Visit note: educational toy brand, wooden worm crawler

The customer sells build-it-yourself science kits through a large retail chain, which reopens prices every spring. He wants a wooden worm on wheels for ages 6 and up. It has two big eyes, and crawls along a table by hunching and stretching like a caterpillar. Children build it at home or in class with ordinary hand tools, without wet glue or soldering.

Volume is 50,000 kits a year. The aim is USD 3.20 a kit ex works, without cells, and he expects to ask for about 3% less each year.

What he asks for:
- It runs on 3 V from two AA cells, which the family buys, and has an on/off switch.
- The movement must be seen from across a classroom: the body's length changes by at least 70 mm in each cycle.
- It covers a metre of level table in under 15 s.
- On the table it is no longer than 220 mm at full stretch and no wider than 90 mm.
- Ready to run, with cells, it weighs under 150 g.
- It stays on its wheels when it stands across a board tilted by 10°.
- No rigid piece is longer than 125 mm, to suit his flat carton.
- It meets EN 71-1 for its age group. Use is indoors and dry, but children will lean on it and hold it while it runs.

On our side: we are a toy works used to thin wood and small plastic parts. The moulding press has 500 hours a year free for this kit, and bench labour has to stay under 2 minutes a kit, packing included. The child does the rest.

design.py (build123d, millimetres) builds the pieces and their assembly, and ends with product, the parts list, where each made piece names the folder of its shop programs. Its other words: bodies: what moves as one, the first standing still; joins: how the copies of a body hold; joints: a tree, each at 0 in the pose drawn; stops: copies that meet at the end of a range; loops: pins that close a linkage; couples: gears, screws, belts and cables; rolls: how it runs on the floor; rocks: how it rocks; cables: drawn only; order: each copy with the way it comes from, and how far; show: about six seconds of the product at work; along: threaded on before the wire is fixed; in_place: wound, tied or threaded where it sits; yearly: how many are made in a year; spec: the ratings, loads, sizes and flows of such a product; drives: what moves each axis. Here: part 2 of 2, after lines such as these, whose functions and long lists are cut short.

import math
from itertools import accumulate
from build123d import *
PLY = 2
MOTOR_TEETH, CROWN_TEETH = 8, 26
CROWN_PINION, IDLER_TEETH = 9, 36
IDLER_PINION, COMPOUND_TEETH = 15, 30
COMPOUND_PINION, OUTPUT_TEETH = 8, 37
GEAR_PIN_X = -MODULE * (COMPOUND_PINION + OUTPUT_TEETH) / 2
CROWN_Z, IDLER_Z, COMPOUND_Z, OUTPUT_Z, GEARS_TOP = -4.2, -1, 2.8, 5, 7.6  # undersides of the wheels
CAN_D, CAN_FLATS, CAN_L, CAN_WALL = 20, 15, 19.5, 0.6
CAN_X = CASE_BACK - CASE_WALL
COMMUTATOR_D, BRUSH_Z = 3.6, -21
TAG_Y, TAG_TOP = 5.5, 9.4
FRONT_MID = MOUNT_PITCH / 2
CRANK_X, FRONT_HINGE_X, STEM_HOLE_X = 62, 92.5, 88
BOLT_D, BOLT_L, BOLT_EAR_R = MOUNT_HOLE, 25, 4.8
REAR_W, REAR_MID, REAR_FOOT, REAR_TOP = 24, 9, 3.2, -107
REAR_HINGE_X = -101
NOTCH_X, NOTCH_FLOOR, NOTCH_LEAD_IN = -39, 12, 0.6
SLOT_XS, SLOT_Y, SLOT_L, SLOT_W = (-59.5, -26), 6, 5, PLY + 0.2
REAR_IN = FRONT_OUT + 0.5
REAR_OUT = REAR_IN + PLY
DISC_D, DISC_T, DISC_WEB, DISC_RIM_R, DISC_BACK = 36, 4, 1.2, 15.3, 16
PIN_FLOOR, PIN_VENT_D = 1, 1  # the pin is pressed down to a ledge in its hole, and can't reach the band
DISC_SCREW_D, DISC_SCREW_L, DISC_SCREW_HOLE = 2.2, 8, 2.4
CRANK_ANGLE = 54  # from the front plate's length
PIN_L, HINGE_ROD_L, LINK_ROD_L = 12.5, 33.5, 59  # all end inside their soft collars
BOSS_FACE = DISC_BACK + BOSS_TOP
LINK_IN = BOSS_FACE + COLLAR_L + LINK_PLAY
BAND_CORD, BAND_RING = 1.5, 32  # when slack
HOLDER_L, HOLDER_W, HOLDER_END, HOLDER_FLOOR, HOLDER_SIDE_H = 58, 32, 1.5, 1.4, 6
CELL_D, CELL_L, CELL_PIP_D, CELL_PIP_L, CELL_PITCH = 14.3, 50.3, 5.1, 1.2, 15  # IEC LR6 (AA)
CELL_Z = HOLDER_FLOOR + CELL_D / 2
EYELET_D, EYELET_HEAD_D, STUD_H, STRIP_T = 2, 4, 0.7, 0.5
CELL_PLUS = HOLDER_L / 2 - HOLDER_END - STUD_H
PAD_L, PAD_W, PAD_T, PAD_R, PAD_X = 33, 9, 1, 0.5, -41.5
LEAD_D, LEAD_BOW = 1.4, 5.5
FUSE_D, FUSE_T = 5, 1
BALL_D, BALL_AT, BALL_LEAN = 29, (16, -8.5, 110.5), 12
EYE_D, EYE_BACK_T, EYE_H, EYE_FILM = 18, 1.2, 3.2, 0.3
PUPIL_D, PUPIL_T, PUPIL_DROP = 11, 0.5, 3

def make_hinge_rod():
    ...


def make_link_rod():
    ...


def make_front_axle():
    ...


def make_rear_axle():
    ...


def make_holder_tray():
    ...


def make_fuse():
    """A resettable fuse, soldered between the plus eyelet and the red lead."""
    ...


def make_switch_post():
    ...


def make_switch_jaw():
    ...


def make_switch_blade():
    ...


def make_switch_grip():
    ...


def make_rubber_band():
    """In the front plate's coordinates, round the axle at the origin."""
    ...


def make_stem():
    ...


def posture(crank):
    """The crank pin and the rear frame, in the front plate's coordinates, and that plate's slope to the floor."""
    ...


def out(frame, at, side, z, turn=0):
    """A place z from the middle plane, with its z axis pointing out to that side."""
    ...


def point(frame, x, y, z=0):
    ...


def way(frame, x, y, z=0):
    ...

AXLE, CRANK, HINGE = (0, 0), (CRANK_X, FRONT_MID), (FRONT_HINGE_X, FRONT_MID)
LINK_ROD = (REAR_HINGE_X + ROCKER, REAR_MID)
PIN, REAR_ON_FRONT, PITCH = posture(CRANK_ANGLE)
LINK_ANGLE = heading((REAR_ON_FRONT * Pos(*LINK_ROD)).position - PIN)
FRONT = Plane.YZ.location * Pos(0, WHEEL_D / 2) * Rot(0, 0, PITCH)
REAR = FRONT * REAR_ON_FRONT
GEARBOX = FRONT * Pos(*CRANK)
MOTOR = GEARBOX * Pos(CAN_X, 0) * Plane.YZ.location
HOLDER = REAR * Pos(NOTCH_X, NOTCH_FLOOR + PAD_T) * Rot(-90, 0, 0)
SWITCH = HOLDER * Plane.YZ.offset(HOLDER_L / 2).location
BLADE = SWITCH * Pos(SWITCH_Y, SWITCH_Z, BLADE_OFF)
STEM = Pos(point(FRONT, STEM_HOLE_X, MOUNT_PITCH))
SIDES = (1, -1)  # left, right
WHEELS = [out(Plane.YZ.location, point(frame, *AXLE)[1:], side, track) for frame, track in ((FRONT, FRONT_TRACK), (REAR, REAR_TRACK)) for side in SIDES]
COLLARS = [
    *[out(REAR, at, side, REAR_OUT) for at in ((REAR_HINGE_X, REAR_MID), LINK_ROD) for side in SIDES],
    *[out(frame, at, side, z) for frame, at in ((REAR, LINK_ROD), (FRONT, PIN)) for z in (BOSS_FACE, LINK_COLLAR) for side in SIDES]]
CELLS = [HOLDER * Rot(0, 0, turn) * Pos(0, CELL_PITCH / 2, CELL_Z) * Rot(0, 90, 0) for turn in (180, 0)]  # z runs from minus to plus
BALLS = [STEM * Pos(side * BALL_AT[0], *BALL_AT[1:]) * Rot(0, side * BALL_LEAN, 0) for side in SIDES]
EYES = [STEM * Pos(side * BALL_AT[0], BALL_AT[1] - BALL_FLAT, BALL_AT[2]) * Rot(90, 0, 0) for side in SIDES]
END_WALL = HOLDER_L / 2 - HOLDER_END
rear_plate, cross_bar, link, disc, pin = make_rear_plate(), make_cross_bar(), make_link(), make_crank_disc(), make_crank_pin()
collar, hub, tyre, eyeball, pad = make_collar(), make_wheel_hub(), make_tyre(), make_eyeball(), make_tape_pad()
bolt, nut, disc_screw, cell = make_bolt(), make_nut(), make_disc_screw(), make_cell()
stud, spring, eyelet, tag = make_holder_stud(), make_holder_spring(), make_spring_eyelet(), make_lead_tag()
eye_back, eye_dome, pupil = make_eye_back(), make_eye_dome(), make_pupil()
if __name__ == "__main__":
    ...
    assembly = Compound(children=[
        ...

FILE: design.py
        *[out(FRONT, CRANK, side, BOSS_FACE) * disc_screw for side in SIDES],  # Disc screw
        *[out(FRONT, PIN, side, DISC_BACK + PIN_FLOOR + PIN_L / 2) * pin for side in SIDES],  # Crank pin
        *[out(FRONT, PIN, side, LINK_IN, LINK_ANGLE) * link for side in SIDES],  # Link
        *[REAR * Pos(0, 0, z) * rear_plate for z in (REAR_IN, -REAR_OUT)],  # Rear plate
        *[REAR * Pos(x, SLOT_Y - PLY / 2) * Rot(-90, 0, 0) * cross_bar for x in SLOT_XS],  # Cross bar
        FRONT * Pos(*HINGE) * make_hinge_rod(),  # Hinge rod-1
        REAR * Pos(*LINK_ROD) * make_link_rod(),  # Link rod-1
        *[place * collar for place in COLLARS],  # Collar
        FRONT * make_front_axle(),  # Front axle-1
        REAR * make_rear_axle(),  # Rear axle-1
        *[place * hub for place in WHEELS],  # Wheel hub
        *[place * tyre for place in WHEELS],  # Tyre
        FRONT * make_rubber_band(),  # Rubber band-1
        *[HOLDER * Pos(PAD_X - NOTCH_X, -side * (REAR_OUT - PAD_W / 2), -PAD_T) * pad for side in SIDES],  # Tape pad
        HOLDER * make_holder_tray(),  # Holder tray-1
        *[place * Pos(0, 0, END_WALL) * Rot(180, 0, 0) * stud for place in CELLS],  # Holder stud
        *[place * Pos(0, 0, -END_WALL) * spring for place in CELLS],  # Holder spring
        *[place * Pos(0, 0, -END_WALL) * eyelet for place in CELLS],  # Spring eyelet
        *[HOLDER * Pos(-HOLDER_L / 2, -side * CELL_PITCH / 2, CELL_Z) * Rot(0, -90, 0) * tag for side in SIDES],  # Lead tag
        HOLDER * Pos(-HOLDER_L / 2 - 2 * STRIP_T, -CELL_PITCH / 2, CELL_Z) * Rot(0, -90, 0) * make_fuse(),  # Fuse-1
        SWITCH * make_switch_post(),  # Switch post-1
        SWITCH * make_switch_jaw(),  # Switch jaw-1
        BLADE * make_switch_blade(),  # Switch blade-1
        BLADE * make_switch_grip(),  # Switch grip-1
        *[place * Pos(0, 0, CELL_PLUS - CELL_L) * cell for place in CELLS],  # Cell
        STEM * make_stem(),  # Stem-1
        *[place * eyeball for place in BALLS],  # Eyeball
        *[place * eye_back for place in EYES],  # Eye back
        *[place * Pos(0, 0, EYE_BACK_T) * eye_dome for place in EYES],  # Eye dome
        *[place * Pos(0, -PUPIL_DROP, EYE_BACK_T) * pupil for place in EYES],  # Pupil
    ])


def copies(name, *numbers):
    return [f"{name}-{n}" for n in numbers]


def made(name, material, finish, **more):
    return {name: {"folder": name.lower().replace(" ", "_"), "material": material, "finish": finish, **more}}


def unit(sold_as, parts):
    return {name: {"bought": sold_as, "material": material, "finish": finish, "grams": grams, **dict(*more)} for name, (material, finish, grams, *more) in parts.items()}


def hinge(name, on, moves, at, axis=(1, 0, 0), **more):
    return {"name": name, "type": "hinge", "on": on, "moves": moves, "at": at, "axis": axis, **more}


def put(names, source, travel=30):
    return {"put": names, "from": source, "travel": travel}


def both(name, first=1, travel=30):
    """The left and the right copy, each from its own side."""
    return [put([f"{name}-{first + k}"], (side, 0, 0), travel) for k, side in enumerate(SIDES)]


def lead(finish, side, to_motor):
    """From a cell's eyelet, or the fuse on it, in a slack bow over the link rod and round the hinge rod, then down the gearbox to a motor tag."""
    rear = [((TERMINAL_X - (FUSE_T if side > 0 else 0), TERMINAL_Y, side * CELL_PITCH / 2), (-1, 0, 0)), ((REAR_HINGE_X + LEAD_BOW, REAR_MID + LEAD_BOW, side * LEAD_BOW), (-1, -0.3, 0))]
    front = [((FRONT_HINGE_X - 1, FRONT_MID + LEAD_BOW - 1, side * (LEAD_BOW - 1)), (-1, -0.1, 0)), *to_motor]
    through = [[name, point(frame, *at), way(frame, *Vector(to).normalized())] for name, frame, stops in (("rear", REAR, rear), ("front", FRONT, front)) for at, to in stops]
    return {"d": LEAD_D, "finish": finish, "through": through}


def nod(turn):
    return round(posture(CRANK_ANGLE + turn)[2] - PITCH, 2)


CRANK_SPEED, SHOW_STEP = 240, 10
TURNS = range(SHOW_STEP, 3 * 360 + 1, SHOW_STEP)
NODS = [nod(turn) for turn in TURNS]
FLEXIBLE = {"flexible": True}
GEAR_MOTOR = unit("TT gear motor with 1:120 gearbox, 3-6 V, 80 rpm, shaft on both sides", {
    "Gearbox base": ("ABS", "#ffc20e plastic", 3.6), "Gearbox lid": ("ABS", "#ffc20e plastic", 3.3),
    "Case screw": ("steel", "zinc steel", 0.35), "Gear pin": ("steel", "steel", 0.3),
    "Crown gear": ("acetal (POM)", "white plastic", 0.45), "Idler gear": ("acetal (POM)", "white plastic", 0.6),
    "Compound gear": ("acetal (POM)", "white plastic", 0.45), "Output shaft": ("acetal (POM)", "white plastic", 1.8),
    "Motor strap": ("PC", "clear", 0.4, FLEXIBLE), "Motor can": ("steel", "zinc steel", 6), "Motor cap": ("PA6", "#dcdcc0 plastic", 1),
    "Motor magnet": ("ferrite", "dark grey", 1.9), "Motor brush": ("phosphor bronze", "copper", 0.07, FLEXIBLE),
    "Motor rotor": ("steel", "steel", 4.5), "Motor coil": ("copper", "copper", 0.7), "Motor pinion": ("acetal (POM)", "white plastic", 0.05)})
CELL_HOLDER = unit("battery holder 2 x AA with knife switch, 0.5 A resettable fuse and leads, 3 V 1 A", {
    "Holder tray": ("ABS", "black plastic", 6), "Holder stud": ("brass", "nickel", 0.15), "Holder spring": ("spring steel", "nickel", 0.12, FLEXIBLE),
    "Spring eyelet": ("brass", "nickel", 0.15), "Lead tag": ("brass", "nickel", 0.04), "Fuse": ("PE with carbon", "#ffc20e plastic", 0.05), "Switch post": ("brass", "nickel", 0.45),
    "Switch jaw": ("phosphor bronze", "nickel", 0.45, FLEXIBLE), "Switch blade": ("brass", "nickel", 0.2), "Switch grip": ("PP", "black plastic", 0.05)})
GOOGLY_EYE = unit("googly eye 18 mm, self-adhesive", {"Eye back": ("PS", "white plastic", 0.16), "Eye dome": ("PET", "clear", 0.12), "Pupil": ("PS", "black plastic", 0.04)})

GEAR_MOTOR_COPIES = [f"{name}-{n + 1}" for name in GEAR_MOTOR for n in range({"Case screw": 2, "Motor magnet": 2, "Motor brush": 2, "Motor coil": 3}.get(name, 1))]
HOLDER_COPIES = [f"{name}-{n + 1}" for name in CELL_HOLDER for n in range(1 if name.startswith("Switch") or name in ("Holder tray", "Fuse") else 2)]
SWITCH_LEVER = ["Switch blade-1", "Switch grip-1"]
REAR_UP, REAR_ALONG = way(REAR, 0, 1), way(REAR, 1, 0)
TERMINAL_X, TERMINAL_Y = NOTCH_X - HOLDER_L / 2 - 2 * STRIP_T, NOTCH_FLOOR + PAD_T + CELL_Z
TAG_X, TAG_Z = CRANK_X + CAN_X + BRUSH_Z, (CAN_FLATS / 2 + TAG_TOP) / 2

product = {
    "name": "Plywood crawler kit",
    "yearly": 50000,
    "pieces": {
        **made("Left front plate", "plywood", "plywood"), **made("Right front plate", "plywood", "plywood"),
        **made("Rear plate", "plywood", "plywood"), **made("Cross bar", "plywood", "plywood"), **made("Link", "plywood", "plywood"),
        **made("Crank pin", "bolt steel 23MnB4", "nickel"), **made("Hinge rod", "spring steel", "nickel"), **made("Link rod", "spring steel", "nickel"),
        **made("Front axle", "cold-heading steel C10C", "nickel"), **made("Rear axle", "cold-heading steel C10C", "nickel"),
        **made("Crank disc", "acetal (POM)", "#ffc20e plastic"), **made("Collar", "TPU", "#ff7a14 plastic"),
        **made("Wheel hub", "PP", "white plastic", inside="black plastic"),
        **made("Tyre", "TPE", "black rubber"),
        **made("Tape pad", "foam", "white foam"),  # polyethylene foam tape, adhesive on both faces, under the wedged holder
        **GEAR_MOTOR, **CELL_HOLDER,
        **GOOGLY_EYE,  # the pupil lies loose under its dome
        "Bolt": {"bought": f"ISO7045 M{BOLT_D}x{BOLT_L}"},  # bought with a nylon patch (DIN 267-28) that locks its nut
        "Nut": {"bought": f"ISO4035 M{BOLT_D}"},
        "Disc screw": {"bought": f"TAPPING {DISC_SCREW_D}x{DISC_SCREW_L}"},
        "Cell": {"bought": "CELL AA", "finish": "black paint", "grams": 23},
        "Rubber band": {"bought": f"rubber band {BAND_RING} x {BAND_CORD}", "material": "rubber NR", "finish": "#e8a020 rubber", "grams": 0.2},
        "Eyeball": {"bought": f"expanded polystyrene craft ball {BALL_D} mm", "material": "foam", "finish": "white foam", "grams": 0.4},
        "Stem": {"bought": "chenille craft wire 300 x 5", "material": "steel wire with fabric pile", "finish": "#1478dc felt", "grams": 1},
    },
    "bodies": {
        "front": ["Left front plate-1"],
        "crank": ["Output shaft-1", *copies("Crank disc", 1, 2), *copies("Disc screw", 1, 2), *copies("Crank pin", 1, 2), *copies("Collar", 9, 10, 11, 12)],
        "compound gear": ["Compound gear-1"], "idler gear": ["Idler gear-1"], "crown gear": ["Crown gear-1"],
        "rotor": ["Motor rotor-1", "Motor pinion-1", *copies("Motor coil", 1, 2, 3)],
        "left link": ["Link-1"], "right link": ["Link-2"],
        "rear": [*copies("Rear plate", 1, 2), *copies("Cross bar", 1, 2), "Hinge rod-1", "Link rod-1", *copies("Collar", *range(1, 9)),
                 *copies("Tape pad", 1, 2), *copies("Cell", 1, 2), *[c for c in HOLDER_COPIES if c not in SWITCH_LEVER]],
        "switch": SWITCH_LEVER,
        "front wheels": ["Front axle-1", *copies("Wheel hub", 1, 2), *copies("Tyre", 1, 2)],
        "rear wheels": ["Rear axle-1", *copies("Wheel hub", 3, 4), *copies("Tyre", 3, 4)],
    },
    "joins": [
        *[[f"Cross bar-{a}", f"Rear plate-{b}", "press"] for a in (1, 2) for b in (1, 2)],
        *[[f"Collar-{n}", "Hinge rod-1", "press"] for n in (1, 2)],
        *[[f"Collar-{n}", "Link rod-1", "press"] for n in range(3, 9)],
        *[[f"Collar-{n}", f"Crank pin-{2 - n % 2}", "press"] for n in range(9, 13)],
        *[[f"Wheel hub-{n}", "Front axle-1" if n < 3 else "Rear axle-1", "press"] for n in range(1, 5)],
        *[[f"Tyre-{n}", f"Wheel hub-{n}", "press"] for n in range(1, 5)],
        *[join for n in (1, 2) for join in (
            [f"Crank pin-{n}", f"Crank disc-{n}", "press"], [f"Tape pad-{n}", f"Rear plate-{n}", "glue"], [f"Tape pad-{n}", "Holder tray-1", "glue"],
            ["Holder tray-1", f"Rear plate-{n}", "press"], [f"Cell-{n}", "Holder tray-1", "snap"], [f"Eyeball-{n}", "Stem-1", "press"], [f"Eye back-{n}", f"Eyeball-{n}", "glue"])],
        ["Switch grip-1", "Switch blade-1", "press"], ["Motor pinion-1", "Motor rotor-1", "press"],
        ["Stem-1", "Left front plate-1", "tie"], ["Stem-1", "Right front plate-1", "tie"],
    ],
    "joints": [
        hinge("crank", "front", "crank", point(FRONT, *CRANK)),
        hinge("hinge", "front", "rear", point(FRONT, *HINGE)),
        hinge("left pin", "crank", "left link", point(FRONT, *PIN, LINK_IN + PLY / 2)),
        hinge("right pin", "crank", "right link", point(FRONT, *PIN, -LINK_IN - PLY / 2)),
        hinge("front axle", "front", "front wheels", point(FRONT, *AXLE)),
        hinge("rear axle", "rear", "rear wheels", point(REAR, *AXLE)),
        hinge("switch", "rear", "switch", point(BLADE, 0, 0), REAR_ALONG, range=[0, 180], holds_by=["Switch blade-1", "Switch post-1"]),
        hinge("compound gear", "front", "compound gear", point(GEARBOX, GEAR_PIN_X, 0, OUTPUT_Z)),
        hinge("idler gear", "front", "idler gear", point(GEARBOX, 0, 0)),
        hinge("crown gear", "front", "crown gear", point(GEARBOX, GEAR_PIN_X, 0)),
        hinge("rotor", "front", "rotor", point(MOTOR, 0, 0), way(MOTOR, 0, 0, 1)),
    ],
    "stops": [{"joint": "switch", "at": 0, "between": ["Switch blade-1", "Switch post-1"]}, {"joint": "switch", "at": 180, "between": ["Switch blade-1", "Switch jaw-1"]}],
    "loops": [{"between": [name, "rear"], "at": point(REAR, *LINK_ROD, side * (LINK_IN + PLY / 2)), "axis": (1, 0, 0)} for name, side in zip(("left link", "right link"), SIDES)],
    "couples": [
        {"follows": "compound gear", "drive": "crank", "ratio": -OUTPUT_TEETH / COMPOUND_PINION, "between": ["Compound gear-1", "Output shaft-1"]},
        {"follows": "idler gear", "drive": "compound gear", "ratio": -COMPOUND_TEETH / IDLER_PINION, "between": ["Idler gear-1", "Compound gear-1"]},
        {"follows": "crown gear", "drive": "idler gear", "ratio": -IDLER_TEETH / CROWN_PINION, "between": ["Crown gear-1", "Idler gear-1"]},
        {"follows": "rotor", "drive": "crown gear", "ratio": -CROWN_TEETH / MOTOR_TEETH, "between": ["Motor pinion-1", "Crown gear-1"]},
        # The band grips and drives the front wheels at 2.2 to 1: 180 mm a crank turn, less a rubber band's creep of 10 to 15%.
        # As the body stretches by 90, the front goes 92 ahead and the rear ends where it began; as it hunches, the rear catches up.
        # The band gives 0.39 N at the tyres before it slips, against 0.1 N of drag and 0.13 N of inertia: it climbs 10 degrees.
        {"follows": "front axle", "drive": "crank", "between": ["Wheel hub-2", "Crank disc-2"], "belt": "Rubber band-1"},
    ],
    # At 3 V the gear motor gives half of its 80 rpm and of its stall torque of 0.17 N m; a quarter of that is rated.
    # Weight, band and friction ask 0.012 N m (root mean square), and 0.032 for a moment as it hunches up from the stretch.
    "drives": [{"joint": "crank", "by": ["Motor can-1", "Motor rotor-1"], "rated": 0.021, "peak": 0.085, "speed": CRANK_SPEED, "brake": False}],
    "rolls": {"along": (0, -1, 0), "wheels": [["front axle", "Tyre-1"], ["rear axle", "Tyre-3"]], "driven_by": "front axle"},
    "rocks": {"axis": (1, 0, 0), "centre": point(FRONT, *AXLE), "range": [min(NODS), max(NODS)]},
    # One rail: 3 V from two AA cells in series, 0.15 A running and 0.5 A stalled; holder, switch and 26 AWG leads bear 1 A.
    # Left cell's plus, fuse, red lead, lower motor tag, motor, upper tag, black lead, right cell's minus; the knife switch bridges
    # the cells' other ends and is the stop. The fuse holds 0.5 A and trips by 1 A. There is no driver, brake, encoder or sensor.
    "cables": [
        lead("#b01820 pvc", 1, [
            ((84, 14, 3.2), (-1, 0.4, 0)), ((68, 21.2, 4.4), (-1, 0.05, 0)), ((50, 21.2, 5), (-1, 0, 0)), ((35, 21, 5.6), (-1, -0.05, 0)),
            ((24, 19, 6), (-1, -0.2, 0)), ((15, 18.2, 6.6), (-1, -0.1, 0)), ((10.1, 13, 6.3), (0, -1, 0)), ((10.1, 7.5, 6.3), (0, -1, 0.1)),
            ((TAG_X, FRONT_MID - TAG_Y - LEAD_D / 2, TAG_Z), (1, 0.1, 0.1))]),
        lead("black pvc", -1, [
            ((84, 13.5, -3), (-1, 0.3, 0.6)), ((77, 18, 2), (-1, 0.7, 0.8)), ((66, 21, 7.6), (-1, 0, 0.1)), ((50, 21, 7.6), (-1, 0, 0)),
            ((35, 20.5, 7.6), (-1, -0.1, 0)), ((24, 18, 8), (-1, -0.35, 0.1)), ((TAG_X, FRONT_MID + TAG_Y + LEAD_D / 2, TAG_Z), (-1, -0.3, 0))]),
    ],
    "order": [
        {"put": GEAR_MOTOR_COPIES},
        put(["Right front plate-1"], (-1, 0, 0)), put(["Left front plate-1"], (1, 0, 0)),
        put(copies("Bolt", 1, 2), (1, 0, 0)), put(copies("Nut", 1, 2), (-1, 0, 0)),
        {"group": "rear frame", "steps": [{"put": ["Rear plate-2"]}, put(copies("Cross bar", 1, 2), (1, 0, 0)), put(["Rear plate-1"], (1, 0, 0))]},
        put(["@rear frame"], REAR_ALONG),
        put(["Hinge rod-1"], (1, 0, 0), 50), *both("Collar", 1),
        put(["Link rod-1"], (1, 0, 0), 80), *both("Collar", 3), *both("Collar", 5),
        put(copies("Tape pad", 1, 2), REAR_UP), put(HOLDER_COPIES, REAR_UP),
        # The maker presses each pin down to its ledge, and stretches each tyre onto its hub.
        *[{"group": f"crank {n}", "steps": [{"put": [f"Crank disc-{n}"]}, put([f"Crank pin-{n}"], (side, 0, 0)), put([f"Collar-{8 + n}"], (side, 0, 0))]} for n, side in enumerate(SIDES, 1)],
        *[{"group": f"wheel {n}", "steps": [{"put": [f"Wheel hub-{n}"]}, put([f"Tyre-{n}"], (-side, 0, 0))]} for n, side in enumerate(SIDES * 2, 1)],
        put(["Front axle-1"], (1, 0, 0), 50), put(["Rear axle-1"], (1, 0, 0), 50),
        put(["@crank 1"], (1, 0, 0)), put(["@wheel 1"], (1, 0, 0)), put(["@wheel 3"], (1, 0, 0)), put(["@wheel 4"], (-1, 0, 0)),
        # The band is laid in both grooves on the bench, where they lie open; then disc and wheel go on together.
        {"group": "band drive", "steps": [{"put": ["@crank 2"]}, put(["@wheel 2"], (-1, 0, 0)), {"put": ["Rubber band-1"], "in_place": "wound"}]},
        put(["@band drive"], (-1, 0, 0)), *both("Disc screw"),
        *both("Link"), *both("Collar", 7), *both("Collar", 11),
        {"put": ["Stem-1"], "in_place": "threaded"},
        *[step for n, ball in enumerate(BALLS, 1) for step in (put([f"Eyeball-{n}"], way(ball, 0, 0, 1)), put([f"{name}-{n}" for name in GOOGLY_EYE], (0, -1, 0)))],
        put(copies("Cell", 1, 2), REAR_UP),
    ],
    "show": [
        {"move": {"switch": 180}, "seconds": 0.8},
        *[{"move": {"crank": turn, "rock": rock}, "seconds": SHOW_STEP / CRANK_SPEED, "steady": True} for turn, rock in zip(TURNS, NODS)],
        {"move": {"switch": 0}, "seconds": 0.7},
    ],
    "spec": {"grams": 128, "volts": 3},
}
